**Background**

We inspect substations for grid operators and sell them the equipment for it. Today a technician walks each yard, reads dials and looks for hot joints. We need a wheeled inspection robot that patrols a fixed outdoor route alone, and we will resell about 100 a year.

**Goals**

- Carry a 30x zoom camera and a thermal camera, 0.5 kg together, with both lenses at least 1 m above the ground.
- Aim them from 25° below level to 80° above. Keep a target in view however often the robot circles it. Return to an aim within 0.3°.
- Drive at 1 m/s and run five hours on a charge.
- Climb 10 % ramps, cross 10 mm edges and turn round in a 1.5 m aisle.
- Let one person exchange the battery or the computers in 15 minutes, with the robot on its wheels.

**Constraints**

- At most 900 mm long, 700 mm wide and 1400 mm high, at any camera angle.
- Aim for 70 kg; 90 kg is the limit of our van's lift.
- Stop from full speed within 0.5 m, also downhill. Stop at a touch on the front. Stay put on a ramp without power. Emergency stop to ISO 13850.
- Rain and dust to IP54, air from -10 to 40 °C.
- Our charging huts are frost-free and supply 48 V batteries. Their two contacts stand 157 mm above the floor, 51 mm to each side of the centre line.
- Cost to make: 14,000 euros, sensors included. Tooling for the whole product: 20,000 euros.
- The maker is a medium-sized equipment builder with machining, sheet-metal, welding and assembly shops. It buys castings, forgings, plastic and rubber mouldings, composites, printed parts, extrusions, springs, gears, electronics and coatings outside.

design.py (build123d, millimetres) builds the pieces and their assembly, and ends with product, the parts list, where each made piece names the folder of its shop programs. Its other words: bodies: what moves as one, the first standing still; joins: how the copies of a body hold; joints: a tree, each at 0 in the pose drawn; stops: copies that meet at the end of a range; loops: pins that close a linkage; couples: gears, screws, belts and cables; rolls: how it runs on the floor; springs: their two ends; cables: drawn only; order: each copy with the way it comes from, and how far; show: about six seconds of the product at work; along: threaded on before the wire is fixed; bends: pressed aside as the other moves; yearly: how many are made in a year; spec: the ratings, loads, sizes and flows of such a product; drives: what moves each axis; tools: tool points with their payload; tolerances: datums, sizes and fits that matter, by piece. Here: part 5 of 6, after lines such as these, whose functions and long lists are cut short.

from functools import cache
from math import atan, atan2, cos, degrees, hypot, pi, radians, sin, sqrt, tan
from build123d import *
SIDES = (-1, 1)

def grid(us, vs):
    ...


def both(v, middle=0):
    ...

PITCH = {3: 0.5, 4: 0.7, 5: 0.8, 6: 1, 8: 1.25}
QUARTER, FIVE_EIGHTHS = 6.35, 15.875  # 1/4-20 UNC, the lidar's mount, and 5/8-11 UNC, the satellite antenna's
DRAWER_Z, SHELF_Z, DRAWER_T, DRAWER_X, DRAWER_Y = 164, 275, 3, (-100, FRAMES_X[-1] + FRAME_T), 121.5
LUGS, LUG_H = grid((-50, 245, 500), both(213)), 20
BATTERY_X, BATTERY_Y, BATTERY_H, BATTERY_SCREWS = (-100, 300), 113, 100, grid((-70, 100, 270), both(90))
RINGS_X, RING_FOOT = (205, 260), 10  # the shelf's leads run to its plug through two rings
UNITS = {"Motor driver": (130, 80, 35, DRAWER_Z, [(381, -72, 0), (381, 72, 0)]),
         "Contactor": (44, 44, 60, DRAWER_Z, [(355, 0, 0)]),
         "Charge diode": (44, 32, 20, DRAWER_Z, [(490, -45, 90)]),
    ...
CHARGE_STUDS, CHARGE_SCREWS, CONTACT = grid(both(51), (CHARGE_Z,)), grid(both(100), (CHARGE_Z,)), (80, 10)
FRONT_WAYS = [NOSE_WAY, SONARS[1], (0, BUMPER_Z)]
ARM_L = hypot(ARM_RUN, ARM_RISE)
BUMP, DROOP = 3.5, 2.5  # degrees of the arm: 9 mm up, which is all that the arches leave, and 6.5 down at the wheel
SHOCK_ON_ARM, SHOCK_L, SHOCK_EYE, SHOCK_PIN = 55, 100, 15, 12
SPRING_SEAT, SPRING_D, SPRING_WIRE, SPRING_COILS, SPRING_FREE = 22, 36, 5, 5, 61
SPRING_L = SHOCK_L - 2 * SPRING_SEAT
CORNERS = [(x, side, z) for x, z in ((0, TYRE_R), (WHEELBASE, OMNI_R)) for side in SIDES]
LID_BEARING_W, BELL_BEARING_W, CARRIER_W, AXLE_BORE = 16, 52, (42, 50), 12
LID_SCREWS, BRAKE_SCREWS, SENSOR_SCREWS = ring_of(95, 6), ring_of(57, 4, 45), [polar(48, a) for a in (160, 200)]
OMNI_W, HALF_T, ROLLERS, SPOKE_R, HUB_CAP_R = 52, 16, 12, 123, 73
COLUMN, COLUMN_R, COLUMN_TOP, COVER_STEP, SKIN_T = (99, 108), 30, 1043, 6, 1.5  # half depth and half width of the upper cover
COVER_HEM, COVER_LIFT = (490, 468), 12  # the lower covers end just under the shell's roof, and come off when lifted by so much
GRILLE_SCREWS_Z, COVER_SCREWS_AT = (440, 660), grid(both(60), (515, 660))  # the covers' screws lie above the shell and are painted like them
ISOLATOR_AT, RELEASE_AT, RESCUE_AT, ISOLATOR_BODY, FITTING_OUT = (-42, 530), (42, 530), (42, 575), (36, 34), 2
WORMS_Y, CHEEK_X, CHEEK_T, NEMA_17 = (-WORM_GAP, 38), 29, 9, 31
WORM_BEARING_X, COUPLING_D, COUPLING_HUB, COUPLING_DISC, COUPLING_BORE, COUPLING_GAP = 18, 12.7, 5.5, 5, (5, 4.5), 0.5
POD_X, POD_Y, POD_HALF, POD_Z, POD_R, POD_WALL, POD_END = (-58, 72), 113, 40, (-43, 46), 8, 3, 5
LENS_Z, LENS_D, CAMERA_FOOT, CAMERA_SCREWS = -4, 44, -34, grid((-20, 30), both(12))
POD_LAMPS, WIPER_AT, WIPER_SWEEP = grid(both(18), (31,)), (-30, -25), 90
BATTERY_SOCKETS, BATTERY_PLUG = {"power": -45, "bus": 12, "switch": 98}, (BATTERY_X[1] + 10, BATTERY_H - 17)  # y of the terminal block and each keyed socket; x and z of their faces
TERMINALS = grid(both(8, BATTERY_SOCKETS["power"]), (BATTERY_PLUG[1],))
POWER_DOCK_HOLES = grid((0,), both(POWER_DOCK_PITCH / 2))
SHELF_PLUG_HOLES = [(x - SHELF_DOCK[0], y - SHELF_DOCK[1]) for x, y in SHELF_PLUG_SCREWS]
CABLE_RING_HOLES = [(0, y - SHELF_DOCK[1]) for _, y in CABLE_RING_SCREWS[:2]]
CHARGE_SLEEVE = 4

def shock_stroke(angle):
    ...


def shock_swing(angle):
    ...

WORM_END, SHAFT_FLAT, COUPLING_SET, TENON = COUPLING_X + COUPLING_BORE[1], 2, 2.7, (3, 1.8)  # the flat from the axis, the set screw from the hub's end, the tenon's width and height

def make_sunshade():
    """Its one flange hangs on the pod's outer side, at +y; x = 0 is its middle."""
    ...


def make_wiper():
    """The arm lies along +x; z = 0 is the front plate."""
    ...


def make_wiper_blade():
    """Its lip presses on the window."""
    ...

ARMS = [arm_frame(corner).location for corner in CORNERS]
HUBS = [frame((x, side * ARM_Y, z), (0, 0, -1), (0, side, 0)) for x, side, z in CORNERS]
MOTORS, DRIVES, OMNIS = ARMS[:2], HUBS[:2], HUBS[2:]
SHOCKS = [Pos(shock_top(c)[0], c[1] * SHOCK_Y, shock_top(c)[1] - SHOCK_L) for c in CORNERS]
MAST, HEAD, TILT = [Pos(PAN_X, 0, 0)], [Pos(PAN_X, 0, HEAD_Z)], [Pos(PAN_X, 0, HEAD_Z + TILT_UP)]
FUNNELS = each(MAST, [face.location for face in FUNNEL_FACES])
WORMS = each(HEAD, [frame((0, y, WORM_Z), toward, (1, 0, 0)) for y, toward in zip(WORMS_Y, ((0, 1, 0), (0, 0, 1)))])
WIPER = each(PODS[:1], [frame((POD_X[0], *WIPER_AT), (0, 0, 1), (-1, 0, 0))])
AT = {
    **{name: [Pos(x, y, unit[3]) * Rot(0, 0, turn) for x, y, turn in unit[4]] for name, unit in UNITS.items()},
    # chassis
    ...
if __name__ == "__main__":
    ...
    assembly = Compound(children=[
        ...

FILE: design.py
        *[place * make_wiper() for place in AT["Wiper"]],  # Wiper
        *[place * make_wiper_blade() for place in AT["Wiper blade"]],  # Wiper blade
        *[place * make_sunshade() for place in AT["Sunshade"]],  # Sunshade
    ])


# ---------------------------------------------------------------- pieces
def thread(male, d, pitch, start, end):
    return {"male": male, "d": d, "pitch": pitch, "from": start, "to": end}


SHEET_AL, ALLOY, STAINLESS = "aluminium 5052-H32", "aluminium 6061-T6", "stainless steel 303"
WHITE, BLACK, ORANGE = "#f2f2f4 paint", "#232326 paint", "#f0643c paint"
GRAPHITE, ORANGE_PLASTIC, ICE = "#28282b plastic", "#f0643c plastic", "#8cdcff plastic"
PIECES = {
    # chassis
    "Tray": {"folder": "tray", "material": SHEET_AL, "finish": BLACK},
    "Lip nut": {"bought": "CLINCH M6"},
    "Front bulkhead": {"folder": "front_bulkhead", "material": SHEET_AL, "finish": BLACK},
    "Outlet mat": {"bought": "filter mat 80 x 80 x 3 with adhesive rim", "finish": "black rubber", "material": "foam"},
    "Middle bulkhead": {"folder": "middle_bulkhead", "material": SHEET_AL, "finish": BLACK},
    "Drawer nut": {"bought": "CLINCH M5"},
    "Drawer rail": {"folder": "drawer_rail", "material": "aluminium 6063-T6", "finish": "aluminium"},
    "Rear bulkhead": {"folder": "rear_bulkhead", "material": SHEET_AL, "finish": BLACK},
    "Door nut": {"bought": "CLINCH M4"},
    "Grommet": {"bought": "cable bush for a 7 mm hole", "finish": "black rubber", "material": "rubber EPDM"},
    "Gland": {"bought": "GLAND M16"},
    "Gland nut": {"bought": "panel nut M16 x 1.5", "finish": "nickel", "material": "brass C360", "threads": [thread(False, 16, 1.5, (0, 0, 0), (0, 0, 4))]},
    "Stand-off": {"bought": "stand-off cable clip 55 mm high for a 9 mm cable, M5", "finish": "black plastic", "material": "PA6", "threads": [thread(False, 5, PITCH[5], (0, 0, 0), (0, 0, 12))]},
    "Stand-off screw": {"bought": "ISO7380 M5x14"},
    "Power socket": {"bought": "blind-mate drawer socket 60 V, 8 power contacts of 40 A and 30 signal contacts, finger-safe", "finish": "black plastic", "material": "PBT-GF30 V0", "grams": 60, "threads": [thread(False, 3, PITCH[3], (0, y, z), (-9, y, z)) for y, z in POWER_DOCK_HOLES]},
    "Power socket screw": {"bought": "ISO10642 M3x10"},
    "Shelf socket": {"bought": "modular blind-mate drawer socket 60 V, 12 contacts of 10 A, 96 signal contacts and 3 coaxial", "finish": "black plastic", "material": "PBT-GF30 V0", "grams": 130},
    "Shelf socket nut": {"bought": "CLINCH M4"},
    "Shelf socket screw": {"bought": "ISO4762 M4x10"},
    "Duct": {"bought": "self-adhesive slotted wiring duct 80 x 30", "finish": "grey plastic", "material": "PVC"},
    "Harness clamp": {"bought": "self-adhesive flat cable clamp 50 x 19", "finish": "black plastic", "material": "PA6"},
    "Deck": {"folder": "deck", "material": SHEET_AL, "finish": BLACK},
    "Deck nut": {"bought": "CLINCH M4"},
    "Deck grommet": {"bought": "cable bush for a 14 mm hole", "finish": "black rubber", "material": "rubber EPDM"},
    "Deck collar": {"bought": "split cable entry IP65 for a 30 mm hole, 3 cables", "finish": "black rubber", "material": "rubber EPDM"},
    "Deck screw": {"bought": "ISO4762 M6x12"},
    "Shelf": {"folder": "shelf", "material": SHEET_AL, "finish": "aluminium"},
    "Shelf nut": {"bought": "CLINCH M4"},
    "Battery drawer": {"folder": "battery_drawer", "material": SHEET_AL, "finish": "aluminium"},
    "Drawer screw": {"bought": "ISO4762 M5x10"},
    "Battery": {"bought": "LiFePO4 battery 48 V 25 Ah with protection board, thermistor, CAN and remote on-off input", "finish": "#2a4a8a plastic", "material": "PC-ABS V0", "grams": 12500, "threads": [thread(False, 6, PITCH[6], (u, v, 0), (u, v, 10)) for u, v in BATTERY_SCREWS]
                + [thread(False, 5, PITCH[5], (BATTERY_PLUG[0], y, z), (BATTERY_X[1], y, z)) for y, z in TERMINALS]},
    "Battery screw": {"bought": "ISO7380 M6x12"},
    "Terminal fuse": {"bought": "battery terminal fuse holder 58 V with 40 A and 15 A fuses, breaking 2 kA", "finish": "black plastic", "material": "PBT-GF30 V0", "grams": 70},
    "Terminal screw": {"bought": "ISO4762 M5x20"},
    "Power plug": {"bought": "floating blind-mate drawer plug 60 V, 8 power contacts of 40 A and 30 signal contacts, finger-safe", "finish": "black plastic", "material": "PBT-GF30 V0", "grams": 55},
    "Power plug screw": {"bought": "ISO4762 M3x6"},
    "Shelf plug": {"bought": "floating modular blind-mate drawer plug 60 V, 12 contacts of 10 A, 96 signal contacts and 3 coaxial", "finish": "black plastic", "material": "PBT-GF30 V0", "grams": 115, "threads": [thread(False, 4, PITCH[4], (x, y, 0), (x, y, 9)) for x, y in SHELF_PLUG_HOLES]},
    "Cable ring": {"bought": "cable guide ring 40 x 68, M4", "finish": "black plastic", "material": "PA6", "threads": [thread(False, 4, PITCH[4], (x, y, 0), (x, y, RING_FOOT - 1)) for x, y in CABLE_RING_HOLES]},
    "Shelf screw": {"bought": "ISO7380 M4x10"},
    "Motor driver": {"bought": "servo driver 48 V 10 A, 25 A peak, CAN, with two-channel safe torque off, forward limit input and brake-release contact", "finish": "black paint", "material": ALLOY, "grams": 420},
    "Converter 24 V": {"bought": "DC-DC converter 48 V to 24 V 150 W", "finish": "aluminium", "material": ALLOY, "grams": 250},
    "Converter 12 V": {"bought": "DC-DC converter 48 V to 12 V 100 W", "finish": "aluminium", "material": ALLOY, "grams": 250},
    "Contactor": {"bought": "DC contactor 60 V 80 A with mirror contact and precharge stage, coil 24 V 4 W", "finish": "black plastic", "material": "PBT-GF30 V0", "grams": 190},
    "Fuse block": {"bought": "two-way fuse block 58 V with 25 A and 7.5 A fuses", "finish": "black plastic", "material": "PBT-GF30 V0", "grams": 90},
    "Charge diode": {"bought": "ideal diode module 60 V 15 A", "finish": "black anodised", "material": ALLOY, "grams": 45},
    "Computer": {"bought": "fanless industrial computer 12 V 30 W with 6 USB and 6 serial ports, CAN and Ethernet", "finish": "dark grey paint", "material": ALLOY, "grams": 1200},
    "AI module": {"bought": "AI vision module 12 V 15 W", "finish": "black paint", "material": ALLOY, "grams": 450},
    "Router": {"bought": "5.8 GHz router 12 V 6 W with two antenna sockets and four Ethernet ports, one of them powered", "finish": "dark grey paint", "material": ALLOY, "grams": 230},
    "RTK receiver": {"bought": "RTK satellite receiver 5 V USB 2 W", "finish": "aluminium", "material": ALLOY, "grams": 150},
    "Inertial unit": {"bought": "inertial unit 5 V USB", "finish": "#c0281e paint", "material": ALLOY, "grams": 50},
    "Driver screw": {"bought": "ISO4762 M3x6"},
    "Computer screw": {"bought": "ISO4762 M4x8"},
    "Safety board": {"folder": "safety_board", "material": "FR4", "finish": "green"},
    "Board spacer": {"bought": "round spacer 3.2 x 6 x 15", "finish": "aluminium", "material": "aluminium 6061-T6"},
    "Board screw": {"bought": "ISO4762 M3x20"},
    # suspension
    "Pivot stud": {"folder": "pivot_stud", "material": STAINLESS, "finish": "stainless steel"},
    "Stud screw": {"bought": "ISO4762 M6x10"},
    "Swing arm": {"folder": "swing_arm", "material": ALLOY, "finish": "black anodised"},
    "Pivot bush": {"bought": "flanged sintered bush 18 x 22 x 16", "finish": "bronze", "material": "sintered bronze"},
    "Pivot washer": {"folder": "end_washer", "material": STAINLESS, "finish": "stainless steel"},
    "Pivot screw": {"bought": "ISO4762 M6x14"},
    "Axle screw": {"bought": "ISO4762 M6x25"},
    "Shock body": {"bought": "coil-over shock absorber 100 mm", "finish": "black anodised", "material": ALLOY, "grams": 70, "threads": [thread(True, 24, 1, (0, 0, SHOCK_L - SPRING_SEAT + 8), (0, 0, SHOCK_L - SPRING_SEAT - 6))]},
    "Preload nut": {"bought": "spring preload nut M24 x 1", "finish": "black anodised", "material": ALLOY, "threads": [thread(False, 24, 1, (0, 0, 0), (0, 0, 6))]},
    "Shock rod": {"bought": "coil-over shock absorber 100 mm", "finish": "chrome", "material": "steel C45", "grams": 90},
    "Shock buffer": {"bought": "coil-over shock absorber 100 mm", "finish": "black rubber", "material": "rubber NR"},
    "Spring": {"folder": "spring", "material": "spring steel", "finish": "black paint"},
    "Shock pin": {"folder": "shock_pin", "material": STAINLESS, "finish": "stainless steel"},
    "Shock washer": {"bought": "ISO7089 M8"},
    "Shock screw": {"bought": "ISO7380 M8x45"},
    "Shock nut": {"bought": "ISO7040 M8"},
    # drive wheels
    "Motor axle": {"folder": "motor_axle", "material": STAINLESS, "finish": "stainless steel"},
    "Axle key": {"bought": "parallel key DIN 6885 A 6 x 6 x 12", "finish": "steel", "material": "steel C45"},
    "Axle clip": {"bought": "circlip DIN 471 25 x 1.2", "finish": "blackened steel", "material": "spring steel", "flexible": True},
    "Axle grommet": {"bought": "cable bush for a 12 mm hole", "finish": "black rubber", "material": "rubber EPDM"},
    "Stator carrier": {"folder": "stator_carrier", "material": ALLOY, "finish": "aluminium"},
    "Stator": {"bought": "frameless outer-rotor motor 48 V 350 W, 27 slots, 30 poles, with Hall latches", "finish": "copper", "material": "electrical steel M400-50A", "grams": 1700},
    "Magnet ring": {"bought": "frameless outer-rotor motor 48 V 350 W, 27 slots, 30 poles, with Hall latches", "finish": "nickel", "material": "mild steel S235", "grams": 640},
    "Brake magnet": {"bought": "spring-applied brake 124 x 28, 24 V 16 N m, 22 W to open and 6 W to hold", "finish": "zinc steel", "material": "mild steel S235", "grams": 1180, "threads": [thread(False, 4, PITCH[4], (u, v, CARRIER_W[0]), (u, v, CARRIER_W[0] - 8)) for u, v in BRAKE_SCREWS]},
    "Brake disc": {"bought": "spring-applied brake 124 x 28, 24 V 16 N m, 22 W to open and 6 W to hold", "finish": "blackened steel", "material": "mild steel S235", "grams": 120},
    "Brake screw": {"bought": "ISO4762 M4x14"},
    "Sensor board": {"bought": "encoder read head 5 V, 4096 counts, with Hall terminals", "finish": "green plastic", "material": "FR4", "grams": 12},
    "Sensor screw": {"bought": "ISO7380 M3x8"},
    "Encoder ring": {"bought": "magnetic encoder ring 56 x 76 x 4", "finish": "black plastic", "material": "PA6-GF30", "grams": 25},
    "Motor lid": {"folder": "motor_lid", "material": ALLOY, "finish": "black anodised"},
    "Lid seal": {"bought": "lip seal 30 x 42 x 5", "finish": "black rubber", "material": "rubber NBR"},
    "Lid O-ring": {"bought": "ORING 177x2"},
    "Lid bearing inner": {"bought": "BEARING 6005"},  # 2RS, C3
    "Lid bearing outer": {"bought": "BEARING 6005"},
    "Motor bell": {"folder": "motor_bell", "material": ALLOY, "finish": "aluminium"},
    "Bell bearing inner": {"bought": "BEARING 6004"},  # 2RS, C3
    "Bell bearing outer": {"bought": "BEARING 6004"},
    "Lid screw": {"bought": "ISO4762 M5x14"},
    "Tyre": {"bought": "solid treaded tyre 10 x 2.25 inch", "finish": "black rubber", "material": "rubber NR", "grams": 1050},
    "Rim ring": {"folder": "rim_ring", "material": ALLOY, "finish": "aluminium"},
    "Ring screw": {"bought": "ISO10642 M4x10"},
    "Wheel cover": {"folder": "wheel_cover", "material": "ABS", "finish": GRAPHITE},
    "Window rim": {"folder": "window_rim", "material": "ASA", "finish": ORANGE_PLASTIC},
    "Cover screw": {"bought": "ISO10642 M4x10"},
    # omni wheels
    "Omni axle": {"folder": "omni_axle", "material": STAINLESS, "finish": "stainless steel"},
    "Hub half": {"folder": "hub_half", "material": ALLOY, "finish": "black anodised"},
    "Hub bearing inner": {"bought": "BEARING 6004"},
    "Hub bearing outer": {"bought": "BEARING 6004"},
    "Hub spacer": {"folder": "hub_spacer", "material": ALLOY, "finish": "aluminium"},
    "Hub washer": {"folder": "end_washer", "material": STAINLESS, "finish": "stainless steel"},
    "Hub screw": {"bought": "ISO7380 M6x16"},
    "Hub bolt": {"bought": "ISO4762 M5x40"},
    "Hub nut": {"bought": "ISO7040 M5"},
    "Large roller": {"folder": "large_roller", "material": "rubber NR", "finish": "black rubber"},
    "Large sleeve": {"folder": "large_sleeve", "material": "brass C360", "finish": "brass"},
    "Large pin": {"bought": "ISO2338 5x40", "finish": "stainless steel", "material": STAINLESS},
    "Small roller": {"folder": "small_roller", "material": "rubber NR", "finish": "black rubber"},
    "Small sleeve": {"folder": "small_sleeve", "material": "brass C360", "finish": "brass"},
    "Small pin": {"bought": "ISO2338 4x24", "finish": "stainless steel", "material": STAINLESS},
    "Hub cap": {"folder": "hub_cap", "material": "ASA", "finish": GRAPHITE},
    "Hub cap insert": {"bought": "INSERT M4x8"},
    "Hub cap screw": {"bought": "ISO4762 M4x40"},
    # nose, tail and skirts
    "Front apron": {"folder": "front_apron", "material": SHEET_AL, "finish": BLACK},
    "Rear apron": {"folder": "rear_apron", "material": SHEET_AL, "finish": BLACK},
    "Apron screw": {"bought": "ISO7380 M4x6"},
    "Door gasket": {"folder": "door_gasket", "material": "foam", "finish": "black rubber"},
    "Door stop ring": {"bought": "round spacer 4.3 x 9 x 1", "finish": "aluminium", "material": ALLOY},
    "Door screw": {"bought": "ISO7380 M4x10", "finish": "blackened steel"},
    "Fan filter": {"bought": "fan filter 92 x 8 with washable mat, IP54", "finish": "black plastic", "material": "PP", "grams": 22},
    "Fan": {"bought": "fan 92 x 25, 24 V 4 W, IP55", "finish": "black plastic", "material": "PBT-GF30 V0", "grams": 95},
    "Fan screw": {"bought": "ISO7380 M4x45", "finish": "blackened steel"},
    "Fan nut": {"bought": "ISO4032 M4"},
    "Fan guard": {"bought": "wire finger guard for a 92 mm fan", "finish": "nickel", "material": "mild steel S235"},
    "Ribbon clip": {"bought": "self-adhesive flat cable clamp 6 x 2", "finish": "black plastic", "material": "PA6"},
    "Bumper bar": {"folder": "bumper_bar", "material": "aluminium 6063-T6", "finish": BLACK},
    "Bumper strip": {"bought": "safety edge switch strip with 8.2 kOhm end resistor", "finish": "#3a3a3c rubber", "material": "rubber EPDM", "grams": 170},
    "Bumper post": {"folder": "bumper_post", "material": ALLOY, "finish": "black anodised"},
    "Bumper bolt": {"bought": "ISO4762 M6x40"},
    "Cliff sensor": {"bought": "infrared ground distance sensor 12 V", "finish": "black plastic", "material": "PC", "grams": 25, "threads": [thread(True, 12, 1, (0, 0, 0), (0, 0, -13))]},
    "Cliff nut": {"bought": "panel nut M12 x 1", "finish": "nickel", "material": "brass C360", "threads": [thread(False, 12, 1, (0, 0, 0), (0, 0, 4))]},
    "Nose panel": {"folder": "nose_panel", "material": SHEET_AL, "finish": BLACK},
    "Fascia": {"folder": "fascia", "material": "ABS", "finish": GRAPHITE},
    "Fascia insert": {"bought": "INSERT M4x5"},
    "Sonar": {"bought": "sealed ultrasonic sensor 12 V", "finish": "black plastic", "material": "PBT-GF30", "grams": 12},
    "Nose spacer": {"bought": "round spacer 4.3 x 9 x 14", "finish": "aluminium", "material": "aluminium 6061-T6"},
    "Nose screw": {"bought": "ISO4762 M4x25"},
    "Nose light": {"bought": "self-adhesive blue LED light bar 24 V 3 W", "finish": ICE, "material": "PC", "grams": 35},
    "Corner lens": {"folder": "corner_lens", "material": "acrylic", "finish": ICE},
    "Nose pad": {"folder": "nose_pad", "material": "acrylic", "finish": GRAPHITE},
    "Tail panel": {"folder": "tail_panel", "material": SHEET_AL, "finish": BLACK},
    "Tail spacer": {"bought": "round spacer 4.3 x 9 x 5", "finish": "aluminium", "material": ALLOY},
    "Tail screw": {"bought": "ISO7380 M4x16", "finish": "blackened steel"},
    "Tail light": {"bought": "self-adhesive blue LED light bar 24 V 3 W, 370 long, with flat lead and plug", "finish": ICE, "material": "PC", "grams": 35},
    "Charge block": {"bought": "two-pole docking contact 60 V 15 A", "finish": "black plastic", "material": "PBT-GF30 V0", "grams": 25, "threads": [thread(False, 4, PITCH[4], (y, 0, 0), (y, 0, 4.5)) for y, _ in CHARGE_SCREWS]},
    "Charge contact": {"bought": "two-pole docking contact 60 V 15 A", "finish": "copper", "material": "copper", "grams": 20, "threads": [thread(True, 5, 0.8, (0, 0, 1 - CHARGE_SLEEVE), (0, 0, -CHARGE_SLEEVE - 7))]},
    "Charge nut": {"bought": "ISO4032 M5"},
    "Charge screw": {"bought": "ISO4762 M4x6"},
    "Left skirt": {"folder": "left_skirt", "material": "ABS", "finish": GRAPHITE},
    "Right skirt": {"folder": "right_skirt", "material": "ABS", "finish": GRAPHITE},
    "Skirt screw": {"bought": "ISO10642 M4x10"},
    "Skirt post": {"folder": "skirt_post", "material": ALLOY, "finish": "black anodised"},
    "Skirt post screw": {"bought": "ISO7380 M5x14"},
    "Side strip": {"folder": "side_strip", "material": "ASA", "finish": ORANGE_PLASTIC},
    "Strip insert": {"bought": "INSERT M4x6"},
    "Strip screw": {"bought": "ISO7380 M4x16"},
    # shell
    "Body shell": {"folder": "body_shell", "material": "ABS", "finish": WHITE},
    "Shell lug": {"folder": "shell_lug", "material": "ABS", "finish": "white plastic"},
    "Lug insert": {"bought": "INSERT M5x8"},
    "Lug screw": {"bought": "ISO4762 M5x12"},
    "Rod antenna": {"bought": "glass-fibre rod antenna 5.8 GHz", "finish": "white plastic", "material": "PVC", "grams": 70, "threads": [thread(True, 12, 1, (0, 0, 0), (0, 0, -16))]},
    "Antenna nut": {"bought": "panel nut M12 x 1", "finish": "nickel", "material": "brass C360", "threads": [thread(False, 12, 1, (0, 0, 0), (0, 0, 4))]},
    "Power button": {"bought": "sealed latching push button 19 mm with guard ring, 60 V 1 A", "finish": "stainless steel", "material": "stainless steel 304", "grams": 45, "threads": [thread(True, 19, 1, (0, 0, 0), (0, 0, -20))]},
    "Power nut": {"bought": "panel nut M19 x 1", "finish": "nickel", "material": "brass C360", "threads": [thread(False, 19, 1, (0, 0, 0), (0, 0, 4))]},
    # column
    "Column foot": {"folder": "column_foot", "material": SHEET_AL, "finish": "aluminium"},
    "Foot bolt": {"bought": "ISO4762 M6x20"},
    "Column collar": {"bought": "split cable entry IP65 for a 60 mm hole, 13 cables", "finish": "black rubber", "material": "rubber EPDM"},
    "Column post": {"folder": "column_post", "material": "aluminium 6063-T6", "finish": "aluminium"},
    "Post screw": {"bought": "ISO10642 M6x20"},
    "Grille": {"folder": "grille", "material": SHEET_AL, "finish": BLACK},
    "Rear panel": {"folder": "rear_panel", "material": SHEET_AL, "finish": BLACK},
    "Panel nut": {"bought": "CLINCH M4"},
    "Slot nut": {"bought": "T-slot nut M4, slot 6", "finish": "zinc steel", "material": "mild steel S235", "threads": [thread(False, 4, 0.7, (0, 0, 0), (0, 0, -3))]},
    "Slot screw": {"bought": "ISO7380 M4x8"},
    "Speaker": {"bought": "weatherproof USB speakerphone 5 V 5 W with amplifier and microphone", "finish": "black plastic", "material": "PP", "grams": 180},
    "Speaker screw": {"bought": "ISO4762 M3x6"},
    "Stop button": {"bought": "emergency stop button 22 mm, two normally closed contacts", "finish": "#c0281e plastic", "material": "PA6-GF30 V0", "grams": 45, "threads": [thread(True, 22, 1, (0, 0, 0), (0, 0, -16))]},
    "Stop nut": {"bought": "panel nut M22 x 1", "finish": "nickel", "material": "brass C360", "threads": [thread(False, 22, 1, (0, 0, 0), (0, 0, 5))]},
    "Left cover": {"folder": "left_cover", "material": SHEET_AL, "finish": WHITE},
    "Right cover": {"folder": "right_cover", "material": SHEET_AL, "finish": WHITE},
    "Cover spacer": {"bought": "round spacer 4.3 x 9 x 4.5", "finish": "aluminium", "material": ALLOY},
    "Column screw": {"bought": "ISO7380 M4x12", "finish": "white paint"},
    "Left bead": {"folder": "left_bead", "material": "aluminium 6063-T6", "finish": ORANGE},
    "Right bead": {"folder": "right_bead", "material": "aluminium 6063-T6", "finish": ORANGE},
    "Left seal": {"bought": "self-adhesive sponge strip 6 x 6, left", "finish": "black rubber", "material": "foam"},
    "Right seal": {"bought": "self-adhesive sponge strip 6 x 6, right", "finish": "black rubber", "material": "foam"},
    "Release button": {"bought": "sealed hold-to-run push button 19 mm, 24 V 3 A", "finish": "stainless steel", "material": "stainless steel 304", "grams": 22, "threads": [thread(True, 19, 1, (0, 0, 0), (0, 0, -12))]},
    "Rescue socket": {"bought": "sealed two-pole socket 19 mm with cap, 24 V 3 A", "finish": "stainless steel", "material": "stainless steel 304", "grams": 22, "threads": [thread(True, 19, 1, (0, 0, 0), (0, 0, -12))]},
    "Release nut": {"bought": "panel nut M19 x 1", "finish": "nickel", "material": "brass C360", "threads": [thread(False, 19, 1, (0, 0, 0), (0, 0, 4))]},
    "Isolator": {"bought": "sealed key-operated battery isolator 60 V 40 A, 22 mm neck, key comes out both on and off", "finish": "black plastic", "material": "PBT-GF30 V0", "grams": 90, "threads": [thread(True, 22, 1, (0, 0, FITTING_OUT), (0, 0, -SKIN_T))]},
    "Isolator nut": {"bought": "flat panel nut M22 x 1", "finish": "nickel", "material": "brass C360", "threads": [thread(False, 22, 1, (0, 0, 0), (0, 0, FITTING_OUT))]},
    "Lamp bezel": {"folder": "lamp_bezel", "material": "ASA", "finish": "black plastic"},
    "Red lens": {"folder": "lamp_lens", "material": "acrylic", "finish": "#e01414 plastic"},
    "Blue lens": {"folder": "lamp_lens", "material": "acrylic", "finish": "#58d0f4 plastic"},
    "Lamp board": {"folder": "lamp_board", "material": "FR4", "finish": "green"},
    "Lamp insert": {"bought": "INSERT M3x4"},
    "Lamp screw": {"bought": "ISO7380 M3x6"},
    "Lamp cap": {"folder": "lamp_cap", "material": "ASA", "finish": "black plastic"},
    "Upper cover": {"folder": "upper_cover", "material": SHEET_AL, "finish": WHITE},
    "Funnel": {"folder": "funnel", "material": "ASA", "finish": "black plastic"},
    "Funnel insert": {"bought": "INSERT M3x4"},
    "Lens O-ring": {"bought": "ORING 12x1.5"},
    "Column camera": {"bought": "sealed wide-angle camera IP67 5 V USB", "finish": "black plastic", "material": "PC", "grams": 18},
    "Funnel screw": {"bought": "ISO7380 M3x5"},
    "Column cap": {"folder": "column_cap", "material": ALLOY, "finish": "black anodised"},
    "Cap washer": {"bought": "ISO7089 M6"},
    "Cap screw": {"bought": "ISO4762 M6x30", "finish": "blackened steel"},
    # lidar and satellite antenna
    "Lidar post": {"folder": "lidar_post", "material": ALLOY, "finish": "aluminium"},
    "Lidar post screw": {"bought": "ISO7380 M5x12"},
    "Lidar pin": {"bought": "ISO4026 M5x16"},
    "Lidar plate": {"folder": "lidar_plate", "material": ALLOY, "finish": BLACK},
    "Lidar grommet": {"bought": "split cable bush for a 16 mm hole, 5 mm cable", "finish": "black rubber", "material": "rubber EPDM"},
    "Aerial grommet": {"bought": "split cable bush for a 16 mm hole, 3 mm cable", "finish": "black rubber", "material": "rubber EPDM"},
    "Plate screw": {"bought": "ISO7380 M5x12", "finish": "blackened steel"},
    "Lidar base": {"bought": "16-line lidar 12 V 8 W", "finish": "aluminium", "material": ALLOY, "grams": 400, "threads": [thread(False, QUARTER, 1.27, (0, 0, 0), (0, 0, 10))]},
    "Lidar window": {"bought": "16-line lidar 12 V 8 W", "finish": "#46288c plastic", "material": "PC", "grams": 130},
    "Lidar top": {"bought": "16-line lidar 12 V 8 W", "finish": "black anodised", "material": ALLOY, "grams": 300},
    "Lidar screw": {"bought": "button head socket screw 1/4-20 x 1/2", "finish": "stainless steel", "material": "stainless steel 304", "threads": [thread(True, QUARTER, 1.27, (0, 0, 0), (0, 0, -12.7))]},
    "Lidar hood": {"folder": "lidar_hood", "material": "ASA", "finish": "black plastic"},
    "Hood insert": {"bought": "INSERT M5x8"},
    "Hood screw": {"bought": "ISO7380 M5x10", "finish": "blackened steel"},
    "Antenna bracket": {"folder": "antenna_bracket", "material": "stainless steel 304", "finish": "stainless steel"},
    "Bracket screw": {"bought": "ISO10642 M4x12"},
    "Bracket nut": {"bought": "ISO4032 M4"},
    "Satellite antenna": {"bought": "RTK satellite antenna 150 mm with TNC socket", "finish": "white plastic", "material": "ASA", "grams": 380, "threads": [thread(True, FIVE_EIGHTHS, 25.4 / 11, (0, 0, 0), (0, 0, -22))]},
    "Satellite nut": {"bought": "jam nut 5/8-11", "finish": "stainless steel", "material": "stainless steel 304", "threads": [thread(False, FIVE_EIGHTHS, 25.4 / 11, (0, 0, 0), (0, 0, 9.5))]},
    # pan axis
    "Pan base": {"folder": "pan_base", "material": ALLOY, "finish": WHITE},
    "Base dowel": {"bought": "ISO2338 4x10", "finish": "stainless steel", "material": STAINLESS},
    "Base screw": {"bought": "ISO4762 M6x16", "finish": "blackened steel"},
    "Pan spindle": {"folder": "pan_spindle", "material": STAINLESS, "finish": "stainless steel"},
    "Spindle screw": {"bought": "ISO4762 M4x12"},
    "Slip ring": {"bought": "capsule slip ring, 12 ways of 2 A", "finish": "black plastic", "material": "PBT-GF30", "grams": 10},
    "Slip rotor": {"bought": "capsule slip ring, 12 ways of 2 A", "finish": "gold", "material": "PBT-GF30"},
    "Slip screw": {"bought": "ISO7380 M3x6"},
    "Head housing": {"folder": "head_housing", "material": ALLOY, "finish": WHITE},
    "Pan seal": {"bought": "lip seal 28 x 35 x 4", "finish": "black rubber", "material": "rubber NBR"},
    "Pan bearing inner": {"bought": "BEARING 6805"},
    "Pan bearing outer": {"bought": "BEARING 6805"},
    "Inner spacer": {"folder": "inner_spacer", "material": ALLOY, "finish": "aluminium"},
    "Outer spacer": {"folder": "outer_spacer", "material": ALLOY, "finish": "aluminium"},
    "Bearing retainer": {"folder": "bearing_retainer", "material": "stainless steel 304", "finish": "stainless steel"},
    "Retainer screw": {"bought": "ISO7380 M3x8"},
    "Worm wheel": {"folder": "worm_wheel", "material": "phosphor bronze", "finish": "bronze"},
    "Wheel key": {"bought": "parallel key DIN 6885-3 A 5 x 3 x 12", "finish": "steel", "material": "steel C45"},
    "Wheel set screw": {"bought": "ISO4026 M4x6"},
    "Spindle nut": {"bought": "panel nut M16 x 1", "finish": "nickel", "material": "brass C360", "threads": [thread(False, 16, 1, (0, 0, 0), (0, 0, 6))]},
    "Motor cheek": {"folder": "motor_cheek", "material": ALLOY, "finish": "aluminium"},
    "Front cheek": {"folder": "front_cheek", "material": ALLOY, "finish": "aluminium"},
    "Cheek screw": {"bought": "ISO7380 M4x12"},
    "Cheek dowel": {"bought": "ISO2338 4x10", "finish": "stainless steel", "material": STAINLESS},
    "Worm": {"folder": "worm", "material": "steel C45", "finish": "steel"},
    "Coupling hub": {"bought": "Oldham coupling hub 12.7 mm, bore 5, 0.5 N m", "finish": "brass", "material": "brass C360", "threads": [thread(False, 3, PITCH[3], (COUPLING_D / 2, 0, COUPLING_SET), (SHAFT_FLAT, 0, COUPLING_SET))]},
    "Coupling disc": {"bought": "Oldham coupling disc 12.7 mm", "finish": "black plastic", "material": "acetal (POM)"},
    "Worm set screw": {"bought": "ISO4026 M3x4"},
    "Worm shim": {"bought": "shim ring 10 x 13 x 0.3", "finish": "steel", "material": "spring steel"},
    "Worm bearing inner": {"bought": "BEARING 6800"},
    "Worm bearing outer": {"bought": "BEARING 6800"},
    "Stepper": {"bought": "NEMA 17 stepper motor 24 V 1.3 A 0.28 N m with 7 mm long D shaft and multi-turn absolute encoder", "finish": "black paint", "material": "electrical steel M400-50A", "grams": 260, "threads": [thread(False, 3, PITCH[3], (u, v, 0), (u, v, -4.5)) for u, v in grid(both(NEMA_17 / 2), both(NEMA_17 / 2))]},
    "Stepper shaft": {"bought": "NEMA 17 stepper motor 24 V 1.3 A 0.28 N m with 7 mm long D shaft and multi-turn absolute encoder", "finish": "steel", "material": "steel C45"},
    "Stepper screw": {"bought": "ISO4762 M3x16"},
    "Head controller": {"bought": "pan-tilt controller 24 V 3 A for two steppers and a wiper servo, with separate motor supply and Ethernet switch", "finish": "green plastic", "material": "FR4", "grams": 35},
    "Controller spacer": {"bought": "round spacer 3.2 x 6 x 3", "finish": "aluminium", "material": "aluminium 6061-T6"},
    "Controller screw": {"bought": "ISO7380 M3x10"},
    "Head gasket": {"folder": "head_gasket", "material": "foam", "finish": "black rubber"},
    "Lid stop ring": {"bought": "round spacer 3.2 x 6 x 1", "finish": "aluminium", "material": ALLOY},
    "Head lid": {"folder": "head_lid", "material": ALLOY, "finish": WHITE},
    "Head lid screw": {"bought": "ISO4762 M3x30", "finish": "white paint"},
    "Short lid screw": {"bought": "ISO4762 M3x16", "finish": "white paint"},
    # tilt axis and pods
    "Tilt shaft": {"folder": "tilt_shaft", "material": STAINLESS, "finish": "stainless steel"},
    "Tilt spacer": {"folder": "tilt_spacer", "material": ALLOY, "finish": "aluminium"},
    "Bearing cap": {"folder": "bearing_cap", "material": ALLOY, "finish": "aluminium"},
    "Tilt seal": {"bought": "lip seal 17 x 24 x 4", "finish": "black rubber", "material": "rubber NBR"},
    "Cap O-ring": {"bought": "ORING 28.5x1.5"},
    "Tilt bearing inner": {"bought": "BEARING 6803"},
    "Tilt bearing outer": {"bought": "BEARING 6803"},
    "Bearing cap screw": {"bought": "ISO10642 M3x6"},
    "Left pod": {"folder": "left_pod", "material": "aluminium 6063-T6", "finish": WHITE},
    "Right pod": {"folder": "right_pod", "material": "aluminium 6063-T6", "finish": WHITE},
    "Pod hub": {"folder": "pod_hub", "material": ALLOY, "finish": "aluminium"},
    "Hub O-ring": {"bought": "ORING 17x1.5"},
    "Pod gasket": {"folder": "pod_gasket", "material": "rubber EPDM", "finish": "black rubber"},
    "Pod hub screw": {"bought": "ISO10642 M3x10"},
    "Pod set screw": {"bought": "ISO4026 M5x12"},
    "Zoom camera": {"bought": "30x zoom camera block 1080p 12 V 4 W", "finish": "black plastic", "material": "PC-ABS", "grams": 260, "threads": [thread(False, 3, PITCH[3], (u, v, CAMERA_FOOT), (u, v, CAMERA_FOOT + 6)) for u, v in CAMERA_SCREWS]},
    "Thermal camera": {"bought": "thermal camera core 640 x 512 with 25 mm lens 12 V 2 W", "finish": "black anodised", "material": ALLOY, "grams": 190, "threads": [thread(False, 3, PITCH[3], (u, v, CAMERA_FOOT), (u, v, CAMERA_FOOT + 6)) for u, v in CAMERA_SCREWS]},
    "Camera screw": {"bought": "ISO10642 M3x14"},
    "Zoom front": {"folder": "zoom_front", "material": ALLOY, "finish": WHITE},
    "Thermal front": {"folder": "thermal_front", "material": ALLOY, "finish": WHITE},
    "Pod back": {"folder": "pod_back", "material": ALLOY, "finish": WHITE},
    "Pod screw": {"bought": "ISO10642 M3x12", "finish": "white paint"},
    "Zoom window": {"bought": "coated optical glass 44 x 2", "finish": "#2a1c22 glass", "material": "glass"},
    "Thermal window": {"bought": "germanium window 44 x 2", "finish": "#141418 glass", "material": "glass", "grams": 16},
    "Pod lamp": {"bought": "LED spot lamp 12 V 2 W, 14 mm", "finish": "#303034 glass", "material": ALLOY, "grams": 8},

    "Wiper motor": {"bought": "wiper servo motor 12 V 1 W with absolute angle sensor", "finish": "steel", "material": "mild steel S235", "grams": 14, "threads": [thread(True, 6, 1, (0, 0, 0), (0, 0, POD_END))]},
    "Wiper shaft": {"bought": "wiper servo motor 12 V 1 W with absolute angle sensor", "finish": "steel", "material": "stainless steel 304", "grams": 1},
    "Wiper": {"bought": "camera wiper arm 66 mm", "finish": "black plastic", "material": "PA6-GF30", "grams": 4},
    "Wiper blade": {"bought": "wiper rubber 44 mm", "finish": "black rubber", "material": "rubber EPDM"},
    "Sunshade": {"folder": "sunshade", "material": SHEET_AL, "finish": WHITE},
}


# ---------------------------------------------------------------- bodies, joints and joins
def copies(name, share=0, of=1):
    """The names of a piece's copies, or of one of so many equal shares of them."""
    count = len(AT[name]) // of
    return [f"{name}-{share * count + k + 1}" for k in range(count)]


def shares(names, share=0, of=1):
    return [copy for name in names for copy in copies(name, share, of)]


def place_of(copy):
    name, _, number = copy.rpartition("-")
    return AT[name][int(number) - 1]


def way_of(place, way=(0, 0, 1)):
    return [round(v, 6) + 0.0 for v in Plane(place).from_local_coords(way) - place.position]


def hinge(name, base, moves, place, way=(0, 0, 1), **more):
    return {"name": name, "type": "hinge", "on": base, "moves": moves, "at": list(place.position), "axis": way_of(place, way), **more}


def paired(first, second, how):
    """Joins each copy of the first piece to the copy of the second that it belongs to."""
    a, b = copies(first), copies(second)
    return [[copy, b[k * len(b) // len(a)], how] for k, copy in enumerate(a)]


CORNER_NAMES, HANDS = ("front left", "front right", "rear left", "rear right"), ("left", "right")
SIZES = ("Large", "Small")
bodies, joints, loops, stops, springs = {"chassis": ["Tray-1"]}, [], [], [], []
for k, (name, corner) in enumerate(zip(CORNER_NAMES, CORNERS)):
    arm, shock, rod, wheel, hand = f"{name} arm", f"{name} shock", f"{name} shock rod", f"{name} wheel", k % 2
    bodies[arm] = shares(["Swing arm", "Pivot bush", "Axle screw"], k, 4) + shares(["Shock pin", "Shock washer", "Shock screw"], k, 8)
    bodies[shock], bodies[rod] = shares(["Shock body", "Spring", "Preload nut"], k, 4), shares(["Shock rod", "Shock buffer"], k, 4)  # the nut turns to set the ride height
    if k < 2:
        bodies[arm] += shares(["Motor axle", "Axle key", "Axle clip", "Axle grommet", "Stator carrier", "Stator", "Brake magnet", "Brake screw", "Sensor board", "Sensor screw", "Lid bearing inner", "Bell bearing inner"], hand, 2)
        bodies[wheel] = shares(["Motor bell", "Magnet ring", "Brake disc", "Encoder ring", "Motor lid", "Lid seal", "Lid O-ring", "Lid bearing outer", "Bell bearing outer",
                                "Lid screw", "Tyre", "Rim ring", "Ring screw", "Wheel cover", "Window rim", "Cover screw"], hand, 2)
    else:
        bodies[arm] += shares(["Omni axle", "Hub bearing inner", "Hub spacer", "Hub washer", "Hub screw"], hand, 2)
        bodies[wheel] = shares(["Hub half", "Hub bearing outer", "Hub bolt", "Hub nut", "Large pin", "Small pin", "Hub cap", "Hub cap insert", "Hub cap screw"], hand, 2)
    eye, top = SHOCKS[k].position, SHOCKS[k] * Pos(0, 0, SHOCK_L)
    joints += [hinge(arm, "chassis", arm, Pos((ARMS[k] * Pos(ARM_L, 0, 0)).position), (0, 1 if k < 2 else -1, 0), range=[-DROOP, BUMP]),
               hinge(shock, "chassis", shock, top, (0, 1 if k < 2 else -1, 0), range=[shock_swing(-DROOP), shock_swing(BUMP)]),
               {"name": rod, "type": "slide", "on": shock, "moves": rod, "at": list(eye), "axis": [0, 0, 1], "range": [shock_stroke(-DROOP), shock_stroke(BUMP)]},
               hinge(wheel, arm, wheel, Pos(HUBS[k].position), (0, -1, 0))]
    loops.append({"between": [rod, arm], "at": list(eye), "axis": [0, 1, 0]})
    stops += [{"joint": arm, "at": end, "between": shares(["Shock rod", "Shock body"], k, 4)} for end in (-DROOP, BUMP)]
    springs.append({"copy": f"Spring-{k + 1}", "from": [rod, list(eye + (0, 0, SPRING_SEAT))], "to": [shock, list(eye + (0, 0, SPRING_SEAT + SPRING_L))]})
for size in SIZES:
    for k, place in enumerate(AT[f"{size} roller"]):
        name = f"{size.lower()} roller {k + 1}"
        bodies[name] = [f"{size} roller-{k + 1}", f"{size} sleeve-{k + 1}"]
        joints.append(hinge(name, f"{CORNER_NAMES[2 + k // ROLLERS]} wheel", name, place))
bodies["head"] = shares(["Head housing", "Pan seal", "Pan bearing outer", "Outer spacer", "Bearing retainer", "Retainer screw", "Motor cheek", "Front cheek", "Cheek screw", "Cheek dowel", "Worm bearing outer",
                         "Stepper", "Stepper screw", "Head controller", "Controller spacer", "Controller screw", "Head gasket", "Lid stop ring", "Head lid", "Head lid screw", "Short lid screw", "Bearing cap", "Tilt seal",
                         "Cap O-ring", "Tilt bearing outer", "Bearing cap screw", "Slip rotor"])
bodies["pods"] = ["Worm wheel-2", "Wheel key-2"] + shares(["Wheel set screw", "Tilt shaft", "Tilt spacer", "Tilt bearing inner", "Left pod", "Right pod", "Pod hub", "Pod hub screw", "Pod set screw", "Zoom camera",
                                                           "Thermal camera", "Camera screw", "Zoom front", "Thermal front", "Pod back", "Pod screw", "Zoom window", "Thermal window", "Pod lamp",
                                                           "Wiper motor", "Sunshade", "Hub O-ring", "Pod gasket"])
bodies["wiper"] = ["Wiper shaft-1", "Wiper-1", "Wiper blade-1"]
joints += [hinge("pan", "chassis", "head", HEAD[0]), hinge("tilt", "head", "pods", TILT[0], (0, 1, 0), range=[-30, 90]), hinge("wiper", "pods", "wiper", WIPER[0], range=[0, WIPER_SWEEP])]
for k, name in enumerate(("pan worm", "tilt worm")):
    bodies[name] = shares(["Worm", "Coupling hub", "Coupling disc", "Worm set screw", "Worm shim", "Stepper shaft"], k, 2) + [f"Worm bearing inner-{k + n}" for n in (1, 3)]
    joints.append(hinge(name, "head", name, WORMS[k]))

# Screws without a lock nut are set in thread locker, which also seals those that pass a wall of the tray or the head.
joins = [
    *[[copy, "Tray-1", "weld"] for copy in shares(["Front bulkhead", "Middle bulkhead", "Rear bulkhead"])],  # TIG fillets
    *[[rail, frame_copy, "weld"] for rail in copies("Drawer rail") for frame_copy in copies("Middle bulkhead")],
    *[[grommet, wall, "press"] for grommet, wall in zip(copies("Grommet"), ["Front bulkhead-1"] * len(FRONT_WAYS) + ["Tray-1"] * 2)],
    *paired("Lip nut", "Tray", "press"), *paired("Door nut", "Rear bulkhead", "press"), *paired("Deck nut", "Deck", "press"), *paired("Shelf nut", "Shelf", "press"),
    *[[nut, ("Grille-1", "Rear panel-1")[k >= len(COVER_SCREWS_AT)], "press"] for k, nut in enumerate(copies("Panel nut"))],
    *[[nut, copies("Middle bulkhead")[-1], "press"] for nut in copies("Drawer nut")], *paired("Outlet mat", "Front bulkhead", "glue"),
    *[[nut, "Middle bulkhead-1", "press"] for nut in copies("Shelf socket nut")], *paired("Duct", "Tray", "glue"), *paired("Harness clamp", "Tray", "glue"),
    *[join for name in ("Door gasket", "Door stop ring", "Tail light", "Ribbon clip") for join in paired(name, "Rear apron", "glue")], *paired("Tail spacer", "Tail panel", "glue"),
    *paired("Deck collar", "Deck", "press"), *paired("Column collar", "Column foot", "press"), *paired("Axle grommet", "Motor axle", "press"),
    *paired("Deck grommet", "Deck", "press"), *paired("Lidar grommet", "Lidar plate", "press"), *paired("Aerial grommet", "Lidar plate", "press"),
    *paired("Pivot bush", "Swing arm", "press"),
    *paired("Stator carrier", "Motor axle", "press"), *paired("Axle key", "Motor axle", "press"), *paired("Stator", "Stator carrier", "glue"),
    *paired("Magnet ring", "Motor bell", "glue"), *paired("Encoder ring", "Motor bell", "glue"), *paired("Tyre", "Motor bell", "press"),
    *paired("Lid seal", "Motor lid", "press"), *paired("Lid bearing outer", "Motor lid", "press"),
    *paired("Bell bearing outer", "Motor bell", "press"), *paired("Window rim", "Wheel cover", "glue"),
    *paired("Hub bearing outer", "Hub half", "press"), *paired("Hub cap insert", "Hub cap", "press"),
    *[join for size in SIZES for join in paired(f"{size} roller", f"{size} sleeve", "overmould")],
    *paired("Bumper strip", "Bumper bar", "glue"), *paired("Fascia insert", "Fascia", "press"), *paired("Sonar", "Fascia", "glue"),
    *paired("Nose light", "Nose panel", "glue"), *paired("Corner lens", "Nose panel", "glue"), *paired("Nose pad", "Nose panel", "glue"), *paired("Strip insert", "Side strip", "press"),
    *paired("Shell lug", "Body shell", "glue"), *paired("Lug insert", "Shell lug", "press"),
    ["Left bead-1", "Left cover-1", "glue"], ["Right bead-1", "Right cover-1", "glue"], ["Lamp bezel-1", "Left cover-1", "glue"], ["Lamp bezel-2", "Right cover-1", "glue"],
    ["Left seal-1", "Left cover-1", "glue"], ["Right seal-1", "Right cover-1", "glue"], *paired("Lamp cap", "Lamp bezel", "glue"),
    *[[copy, f"{HANDS[k].title()} cover-1", "glue"] for k in range(2) for copy in copies("Cover spacer", k, 2)],
    *paired("Red lens", "Lamp bezel", "glue"), *paired("Blue lens", "Lamp bezel", "glue"), *paired("Lamp insert", "Lamp bezel", "press"),
    *paired("Funnel", "Upper cover", "glue"), *paired("Funnel insert", "Funnel", "press"), *paired("Hood insert", "Lidar hood", "press"),
    ["Head gasket-1", "Head housing-1", "glue"], *paired("Pan seal", "Head housing", "press"), *paired("Pan bearing outer", "Head housing", "press"),
    ["Wheel key-1", "Pan spindle-1", "press"], ["Wheel key-2", "Tilt shaft-1", "press"], *paired("Base dowel", "Column cap", "press"), *paired("Cheek dowel", "Head housing", "press"),
    *[[f"Worm bearing outer-{k + 1}", ("Motor cheek-1", "Front cheek-1")[k // 2], "glue"] for k in range(4)],
    *[[f"Worm bearing inner-{k + 1}", f"Worm-{k % 2 + 1}", "press"] for k in range(4)],
    *paired("Tilt seal", "Bearing cap", "press"), *paired("Tilt bearing outer", "Bearing cap", "press"), *paired("Tilt bearing inner", "Tilt shaft", "press"),
    ["Zoom window-1", "Zoom front-1", "glue"], ["Thermal window-1", "Thermal front-1", "glue"], *paired("Pod lamp", "Zoom front", "glue"), ["Wiper-1", "Wiper shaft-1", "press"],
    ["Wiper blade-1", "Wiper-1", "glue"],
    *[[copy, f"{HANDS[k].title()} pod-1", "glue"] for k in range(2) for copy in shares(["Sunshade", "Pod gasket"], k, 2)],
]

# ---------------------------------------------------------------- order of assembly
UP, DOWN, AHEAD, BACK = (0, 0, 1), (0, 0, -1), (-1, 0, 0), (1, 0, 0)


def put(names, way, travel):
    return {"put": names, "from": list(way), "travel": travel}


def fit(name, travel, share=0, of=1, way=UP):
    """Steps that bring copies in along their own axis; those that come the same way go together."""
    ways = {}
    for copy in copies(name, share, of):
        ways.setdefault(tuple(way_of(place_of(copy), way)), []).append(copy)
    return [put(names, way, travel) for way, names in ways.items()]


def group(name, first, steps, way, travel):
    """Builds a group aside on its first copy, and brings it in."""
    return [{"group": name, "steps": [{"put": [first]}, *steps]}, put([f"@{name}"], way, travel)]


def race(name, number, way, travel):
    return put([f"{name} inner-{number}", f"{name} outer-{number}"], way, travel)


def units_on(level):
    return [step for name, unit in UNITS.items() if unit[3] == level for step in fit(name, 70)]


def hub_motor(k):
    out, back, n = way_of(HUBS[k]), way_of(HUBS[k], DOWN), k + 1
    part = lambda name, travel, way=UP: fit(name, travel, k, 2, way)
    return group(f"hub motor {n}", f"Motor axle-{n}", [
        *group(f"lid {n}", f"Motor lid-{n}", [*part("Lid seal", 30), race("Lid bearing", n, out, 30), *part("Lid O-ring", 20)], out, 70),
        *part("Axle clip", 45), *part("Axle key", 8, BACK),
        *group(f"stator {n}", f"Stator carrier-{n}", [*part("Stator", 40, DOWN), put(shares(["Brake magnet", "Brake disc"], k, 2), back, 30), *part("Brake screw", 30), *part("Sensor board", 20), *part("Sensor screw", 20)], out, 60),
        *group(f"rotor {n}", f"Motor bell-{n}", [race("Bell bearing", n, back, 50), *part("Encoder ring", 50, DOWN), *part("Magnet ring", 50, DOWN)], out, 70),
        *part("Lid screw", 30), *part("Axle grommet", 15), *part("Tyre", 70), *part("Rim ring", 20), *part("Ring screw", 20),
        *group(f"cover {n}", f"Wheel cover-{n}", part("Window rim", 20), out, 20), *part("Cover screw", 20)], out, 30)


def omni_wheel(k):
    out, back, n = way_of(OMNIS[k]), way_of(OMNIS[k], DOWN), k + 1
    part = lambda name, travel, way=UP: fit(name, travel, k, 2, way)
    laid = []
    for size in SIZES:
        for j in range(k * ROLLERS, (k + 1) * ROLLERS):
            axis = way_of(AT[f"{size} pin"][j])
            laid += group(f"{size} roller {j + 1}", f"{size} sleeve-{j + 1}", [put([f"{size} roller-{j + 1}"], axis, 40), put([f"{size} pin-{j + 1}"], axis, 45)], out, 70)
    return group(f"omni wheel {n}", f"Hub half-{2 * n - 1}", [
        *laid, put([f"Hub half-{2 * n}"], out, 50), *part("Hub bolt", 70), *part("Hub nut", 25),
        race("Hub bearing", 2 * n - 1, back, 30), *part("Hub spacer", 45), race("Hub bearing", 2 * n, out, 30),
        *part("Omni axle", 70, DOWN), *part("Hub washer", 20), *part("Hub screw", 30),
        *group(f"hub cap {n}", f"Hub cap-{n}", part("Hub cap insert", 15), out, 25), *part("Hub cap screw", 60)], out, 30)


def suspension(k):
    out, back, n = way_of(HUBS[k]), way_of(HUBS[k], DOWN), k + 1
    part = lambda name, travel, share=k, of=4: fit(name, travel, share, of)
    shock = [{"put": shares(["Shock rod", "Shock buffer", "Shock body"], k, 4)}, *part("Spring", 120), *part("Preload nut", 40)]
    return [*part("Pivot stud", 20), *part("Stud screw", 12), *part("Shock pin", 20, k + 4, 8),
            *group(f"corner {n}", f"Swing arm-{n}", [
                *part("Pivot bush", 25), *(hub_motor(k) if k < 2 else omni_wheel(k - 2)), *part("Axle screw", 35), *part("Shock pin", 20, k, 8),
                {"group": f"shock {n}", "steps": shock}, put([f"@shock {n}"], back, 40), *part("Shock washer", 15, k, 8), *part("Shock screw", 55, k, 8)], out, 90),
            *part("Pivot washer", 15), *part("Pivot screw", 25), *part("Shock washer", 10, k + 4, 8), *part("Shock screw", 50, k + 4, 8), *part("Shock nut", 60)]


def lower_cover_steps(k):
    hand, out, back, n = HANDS[k].title(), (0, SIDES[k], 0), (0, -SIDES[k], 0), k + 1
    part = lambda name, travel: fit(name, travel, k, 2)
    lamp = [*part("Lamp insert", 10), *part("Red lens", 20), *part("Blue lens", 20), *fit("Lamp board", 10, k, 2, DOWN), *part("Lamp screw", 15)]
    fittings = [*fit("Release button", 30), *fit("Rescue socket", 30), *fit("Release nut", 30), *fit("Isolator", 15, way=DOWN), *fit("Isolator nut", 25)] * k
    steps = [{"put": [f"{hand} cover-1"]}, {"put": [f"{hand} bead-1"], "path": [[0, -2 * SIDES[k], 2], [0, 0, 300]]}, put([f"{hand} seal-1"], back, 70), *fit("Cover spacer", 10, k, 2, DOWN),
             *group(f"lamp {n}", f"Lamp bezel-{n}", lamp, out, 40), put([f"Lamp cap-{n}"], back, 15), *fittings]
    return [{"group": f"{hand} cover", "steps": steps}, {"put": [f"@{hand} cover"], "path": [[0, 0, COVER_LIFT], [0, 70 * SIDES[k], 0], [0, 0, 300]]}, *part("Column screw", 20)]


def pod_steps(k):
    hand, out, n, kind = HANDS[k].title(), (0, SIDES[k], 0), k + 1, ("Zoom", "Thermal")[k]
    part = lambda name, travel: fit(name, travel, k, 2)
    front = fit(f"{kind} window", 10) + [*fit("Pod lamp", 30), put(["Wiper motor-1", "Wiper shaft-1"], BACK, 20)] * (k == 0)
    return [*group(f"{hand} pod", f"{hand} pod-1", [*group(f"pod hub {n}", f"Pod hub-{n}", fit("Hub O-ring", 8, k, 2, DOWN), AHEAD, 90), *part("Pod hub screw", 20), *part("Sunshade", 40)], out, 30), *part("Pod set screw", 80),
            put([f"{kind} camera-1"], AHEAD, 130), *part("Camera screw", 15), put([f"Pod gasket-{2 * n - 1}"], AHEAD, 20), put([f"Pod gasket-{2 * n}"], BACK, 20),
            *group(f"{kind} front", f"{kind} front-1", front, AHEAD, 60), put([f"Pod back-{n}"], BACK, 20), *part("Pod screw", 25)]


def worm_steps(k):
    """Motor and worm each get their half of the coupling on the bench, and meet inside the cheek."""
    n, hub = k + 1, lambda j, way: [put([f"Coupling hub-{j + 1}"], way, 10), *fit("Worm set screw", 8, j, 4)]
    return [{"group": f"stepper {n}", "steps": [{"put": shares(["Stepper", "Stepper shaft"], k, 2)}, *hub(2 * k + 1, AHEAD)]}, put([f"@stepper {n}"], BACK, 40), *fit("Stepper screw", 25, k, 2),
            *group(f"worm {n}", f"Worm-{n}", [put([f"Worm shim-{n}"], AHEAD, 10), race("Worm bearing", n + 2, AHEAD, 10), race("Worm bearing", n, BACK, 15), *hub(2 * k, BACK),
                                              put([f"Coupling disc-{n}"], BACK, 10)], AHEAD, 30)]


worm_drive = [*worm_steps(0), *worm_steps(1),
              *group("front cheek", "Front cheek-1", [*fit("Controller spacer", 10), put(["Head controller-1"], AHEAD, 15), *fit("Controller screw", 20)], AHEAD, 20)]
head = [
    *fit("Base dowel", 10), *group("pan base", "Pan base-1", [*group("spindle", "Pan spindle-1", [put(["Slip ring-1", "Slip rotor-1"], DOWN, 35), *fit("Slip screw", 15)], DOWN, 90), *fit("Spindle screw", 25)], UP, 20),
    *fit("Base screw", 60),
    put(["Wheel key-1"], (0, -1, 0), 5),
    *group("housing", "Head housing-1", [*fit("Pan seal", 10, way=DOWN), *fit("Cheek dowel", 15, way=DOWN), race("Pan bearing", 1, UP, 100), *fit("Outer spacer", 100), *fit("Inner spacer", 100), race("Pan bearing", 2, UP, 100),
                                         *fit("Bearing retainer", 80), *fit("Retainer screw", 80), {"group": "worm drive", "steps": [{"put": ["Motor cheek-1"]}, *worm_drive]},
                                         put(["@worm drive"], UP, 90), *fit("Cheek screw", 25), {"put": ["Worm wheel-1"], "path": [[0, 2.3, 0], [0, 0, 80]]}], UP, 60),
    *fit("Spindle nut", 60), put(["Worm wheel-2"], UP, 60),
    *group("tilt shaft", "Tilt shaft-1", [put(["Wheel key-2"], DOWN, 10)], (0, -1, 0), 160), *fit("Tilt spacer", 45),
    *[step for k in range(2) for step in group(f"bearing cap {k + 1}", f"Bearing cap-{k + 1}", [*fit("Tilt seal", 20, k, 2), *fit("Cap O-ring", 15, k, 2, DOWN), race("Tilt bearing", k + 1, (0, -SIDES[k], 0), 15)], (0, SIDES[k], 0), 40)],
    *fit("Bearing cap screw", 15), *fit("Wheel set screw", 30), *pod_steps(0), *pod_steps(1),
    *fit("Head gasket", 40), *fit("Lid stop ring", 40), *fit("Head lid", 40), *fit("Head lid screw", 40), *fit("Short lid screw", 40),
    *group("wiper", "Wiper-1", fit("Wiper blade", 8, way=DOWN), AHEAD, 20)]
order = [
    {"put": ["Tray-1"]}, *fit("Lip nut", 10), put(["Front bulkhead-1"], UP, 270), *group("first frame", "Middle bulkhead-1", fit("Shelf socket nut", 10), UP, 270), put(["Middle bulkhead-2"], UP, 270),
    *group("last frame", copies("Middle bulkhead")[-1], fit("Drawer nut", 10), UP, 270), put(copies("Drawer rail"), BACK, 700),
    *group("door frame", "Rear bulkhead-1", fit("Door nut", 10), BACK, 20), *fit("Outlet mat", 10), *fit("Gland", 20), *fit("Gland nut", 15), *fit("Grommet", 10),
    *[{"put": [copy], "path": [[0, -60 * side, 0], [0, 0, 220]]} for copy, side in zip(copies("Power socket"), SIDES)], *fit("Power socket screw", 60), *fit("Stand-off", 20), *fit("Stand-off screw", 60),
    *fit("Skirt post", 20), *fit("Skirt post screw", 60, 0, 2), *[step for k in range(4) for step in suspension(k)],
    put(["Shelf socket-1"], BACK, 80), *fit("Shelf socket screw", 30), *fit("Harness clamp", 20), *fit("Duct", 40),
    put(["Front apron-1"], AHEAD, 50), *fit("Apron screw", 15),
    *fit("Cliff sensor", 25), *fit("Cliff nut", 20), *fit("Bumper post", 20), *group("bumper", "Bumper bar-1", [put(["Bumper strip-1"], AHEAD, 70)], AHEAD, 80), *fit("Bumper bolt", 50),
    *fit("Nose spacer", 15),
    *group("nose", "Nose panel-1", [*fit("Nose light", 15), *group("fascia", "Fascia-1", [*fit("Fascia insert", 12), *fit("Sonar", 25)], AHEAD, 20),
                                    *[put([copy], AHEAD, 40) for copy in shares(["Corner lens", "Nose pad"])]], AHEAD, 60),
    *fit("Nose screw", 35),
    *group("deck", "Deck-1", [*fit("Deck nut", 10), *fit("Deck grommet", 10), *fit("Deck collar", 10), *fit("Lidar post", 20), *fit("Lidar post screw", 20), *fit("Lidar pin", 20)], UP, 100),
    *fit("Deck screw", 20),
    *[step for k, hand in enumerate(HANDS) for step in group(f"{hand} skirt", f"{hand.title()} skirt-1", [
        *group(f"{hand} strip", f"Side strip-{k + 1}", fit("Strip insert", 12, k, 2), (0, SIDES[k], 0), 15), *fit("Strip screw", 25, k, 2)], (0, SIDES[k], 0), 70)],
    *fit("Skirt screw", 20), *fit("Skirt post screw", 20, 1, 2),
    *group("column", "Column foot-1", [
        *fit("Column collar", 15), *fit("Column post", 20), *fit("Post screw", 30), put(copies("Slot nut"), UP, 620),
        *group("grille", "Grille-1", [*fit("Panel nut", 10, 0, 2), *fit("Speaker", 40), *fit("Speaker screw", 30)], AHEAD, 70),
        *group("rear panel", "Rear panel-1", fit("Panel nut", 10, 1, 2), BACK, 70),
        *fit("Slot screw", 15)], UP, 120), *fit("Foot bolt", 25),
    *group("shell", "Body shell-1", [*fit("Rod antenna", 25), *fit("Antenna nut", 270), *fit("Power button", 30), *fit("Power nut", 320),
                                     *[step for k in range(len(LUGS)) for step in group(f"lug {k + 1}", f"Shell lug-{k + 1}", fit("Lug insert", 15, k, len(LUGS)), DOWN, 250)]], UP, 860), *fit("Lug screw", 400),
    *fit("Stop button", 55), *fit("Stop nut", 45),
    *group("upper cover", "Upper cover-1", [step for k in range(3) for step in group(f"funnel {k + 1}", f"Funnel-{k + 1}", [
        *fit("Funnel insert", 10, k, 3), *fit("Lens O-ring", 10, k, 3, DOWN), *fit("Column camera", 12, k, 3, DOWN), *fit("Funnel screw", 15, k, 3)], way_of(FUNNELS[k], DOWN), 20)], UP, 370),
    *fit("Column cap", 20), *fit("Cap washer", 10), *fit("Cap screw", 40), *head,
    *group("lidar", "Lidar plate-1", [
        *fit("Lidar grommet", 10), *fit("Aerial grommet", 10), put(["Lidar base-1", "Lidar window-1", "Lidar top-1"], UP, 20), *fit("Lidar screw", 20), *group("hood", "Lidar hood-1", fit("Hood insert", 15), UP, 35),
        put(["Antenna bracket-1"], BACK, 120), *[put([f"Bracket nut-{k + 1}"], (0, side, 0), 60) for k, side in enumerate(SIDES)], *fit("Bracket screw", 15),
        *fit("Hood screw", 20), *fit("Satellite antenna", 35), *fit("Satellite nut", 24)], UP, 20), *fit("Plate screw", 260),
    # Lower covers, drawers and door come last: they go in and out while the finished robot stands on its wheels.
    *lower_cover_steps(0), *lower_cover_steps(1),
    *group("battery drawer", "Battery drawer-1", [*units_on(DRAWER_Z), *fit("Driver screw", 110), *fit("Battery", 70), *fit("Battery screw", 20),
                                                  put(["Terminal fuse-1"], UP, 50), *fit("Terminal screw", 40), put(copies("Power plug"), BACK, 30), *fit("Power plug screw", 45)], BACK, 720),
    *group("shelf", "Shelf-1", [*fit("Shelf nut", 10), *units_on(SHELF_Z), *fit("Computer screw", 60), *fit("Board spacer", 20), *fit("Safety board", 40), *fit("Board screw", 40),
                                *fit("Shelf plug", 70), *fit("Cable ring", 70), *fit("Shelf screw", 20)], BACK, 720),
    *fit("Drawer screw", 90),
    *group("door", "Rear apron-1", [put(["Door gasket-1"], AHEAD, 40), *fit("Door stop ring", 10), *fit("Tail light", 15), *group("charge block", "Charge block-1", fit("Charge contact", 30), BACK, 30),
                                    *fit("Charge screw", 20), *fit("Charge nut", 15), *fit("Fan screw", 50), *fit("Fan filter", 50), *fit("Fan", 50), *fit("Fan guard", 20), *fit("Fan nut", 15), *fit("Ribbon clip", 10)], BACK, 70),
    *fit("Door screw", 20), *group("tail", "Tail panel-1", fit("Tail spacer", 10, way=DOWN), BACK, 50), *fit("Tail screw", 25)]
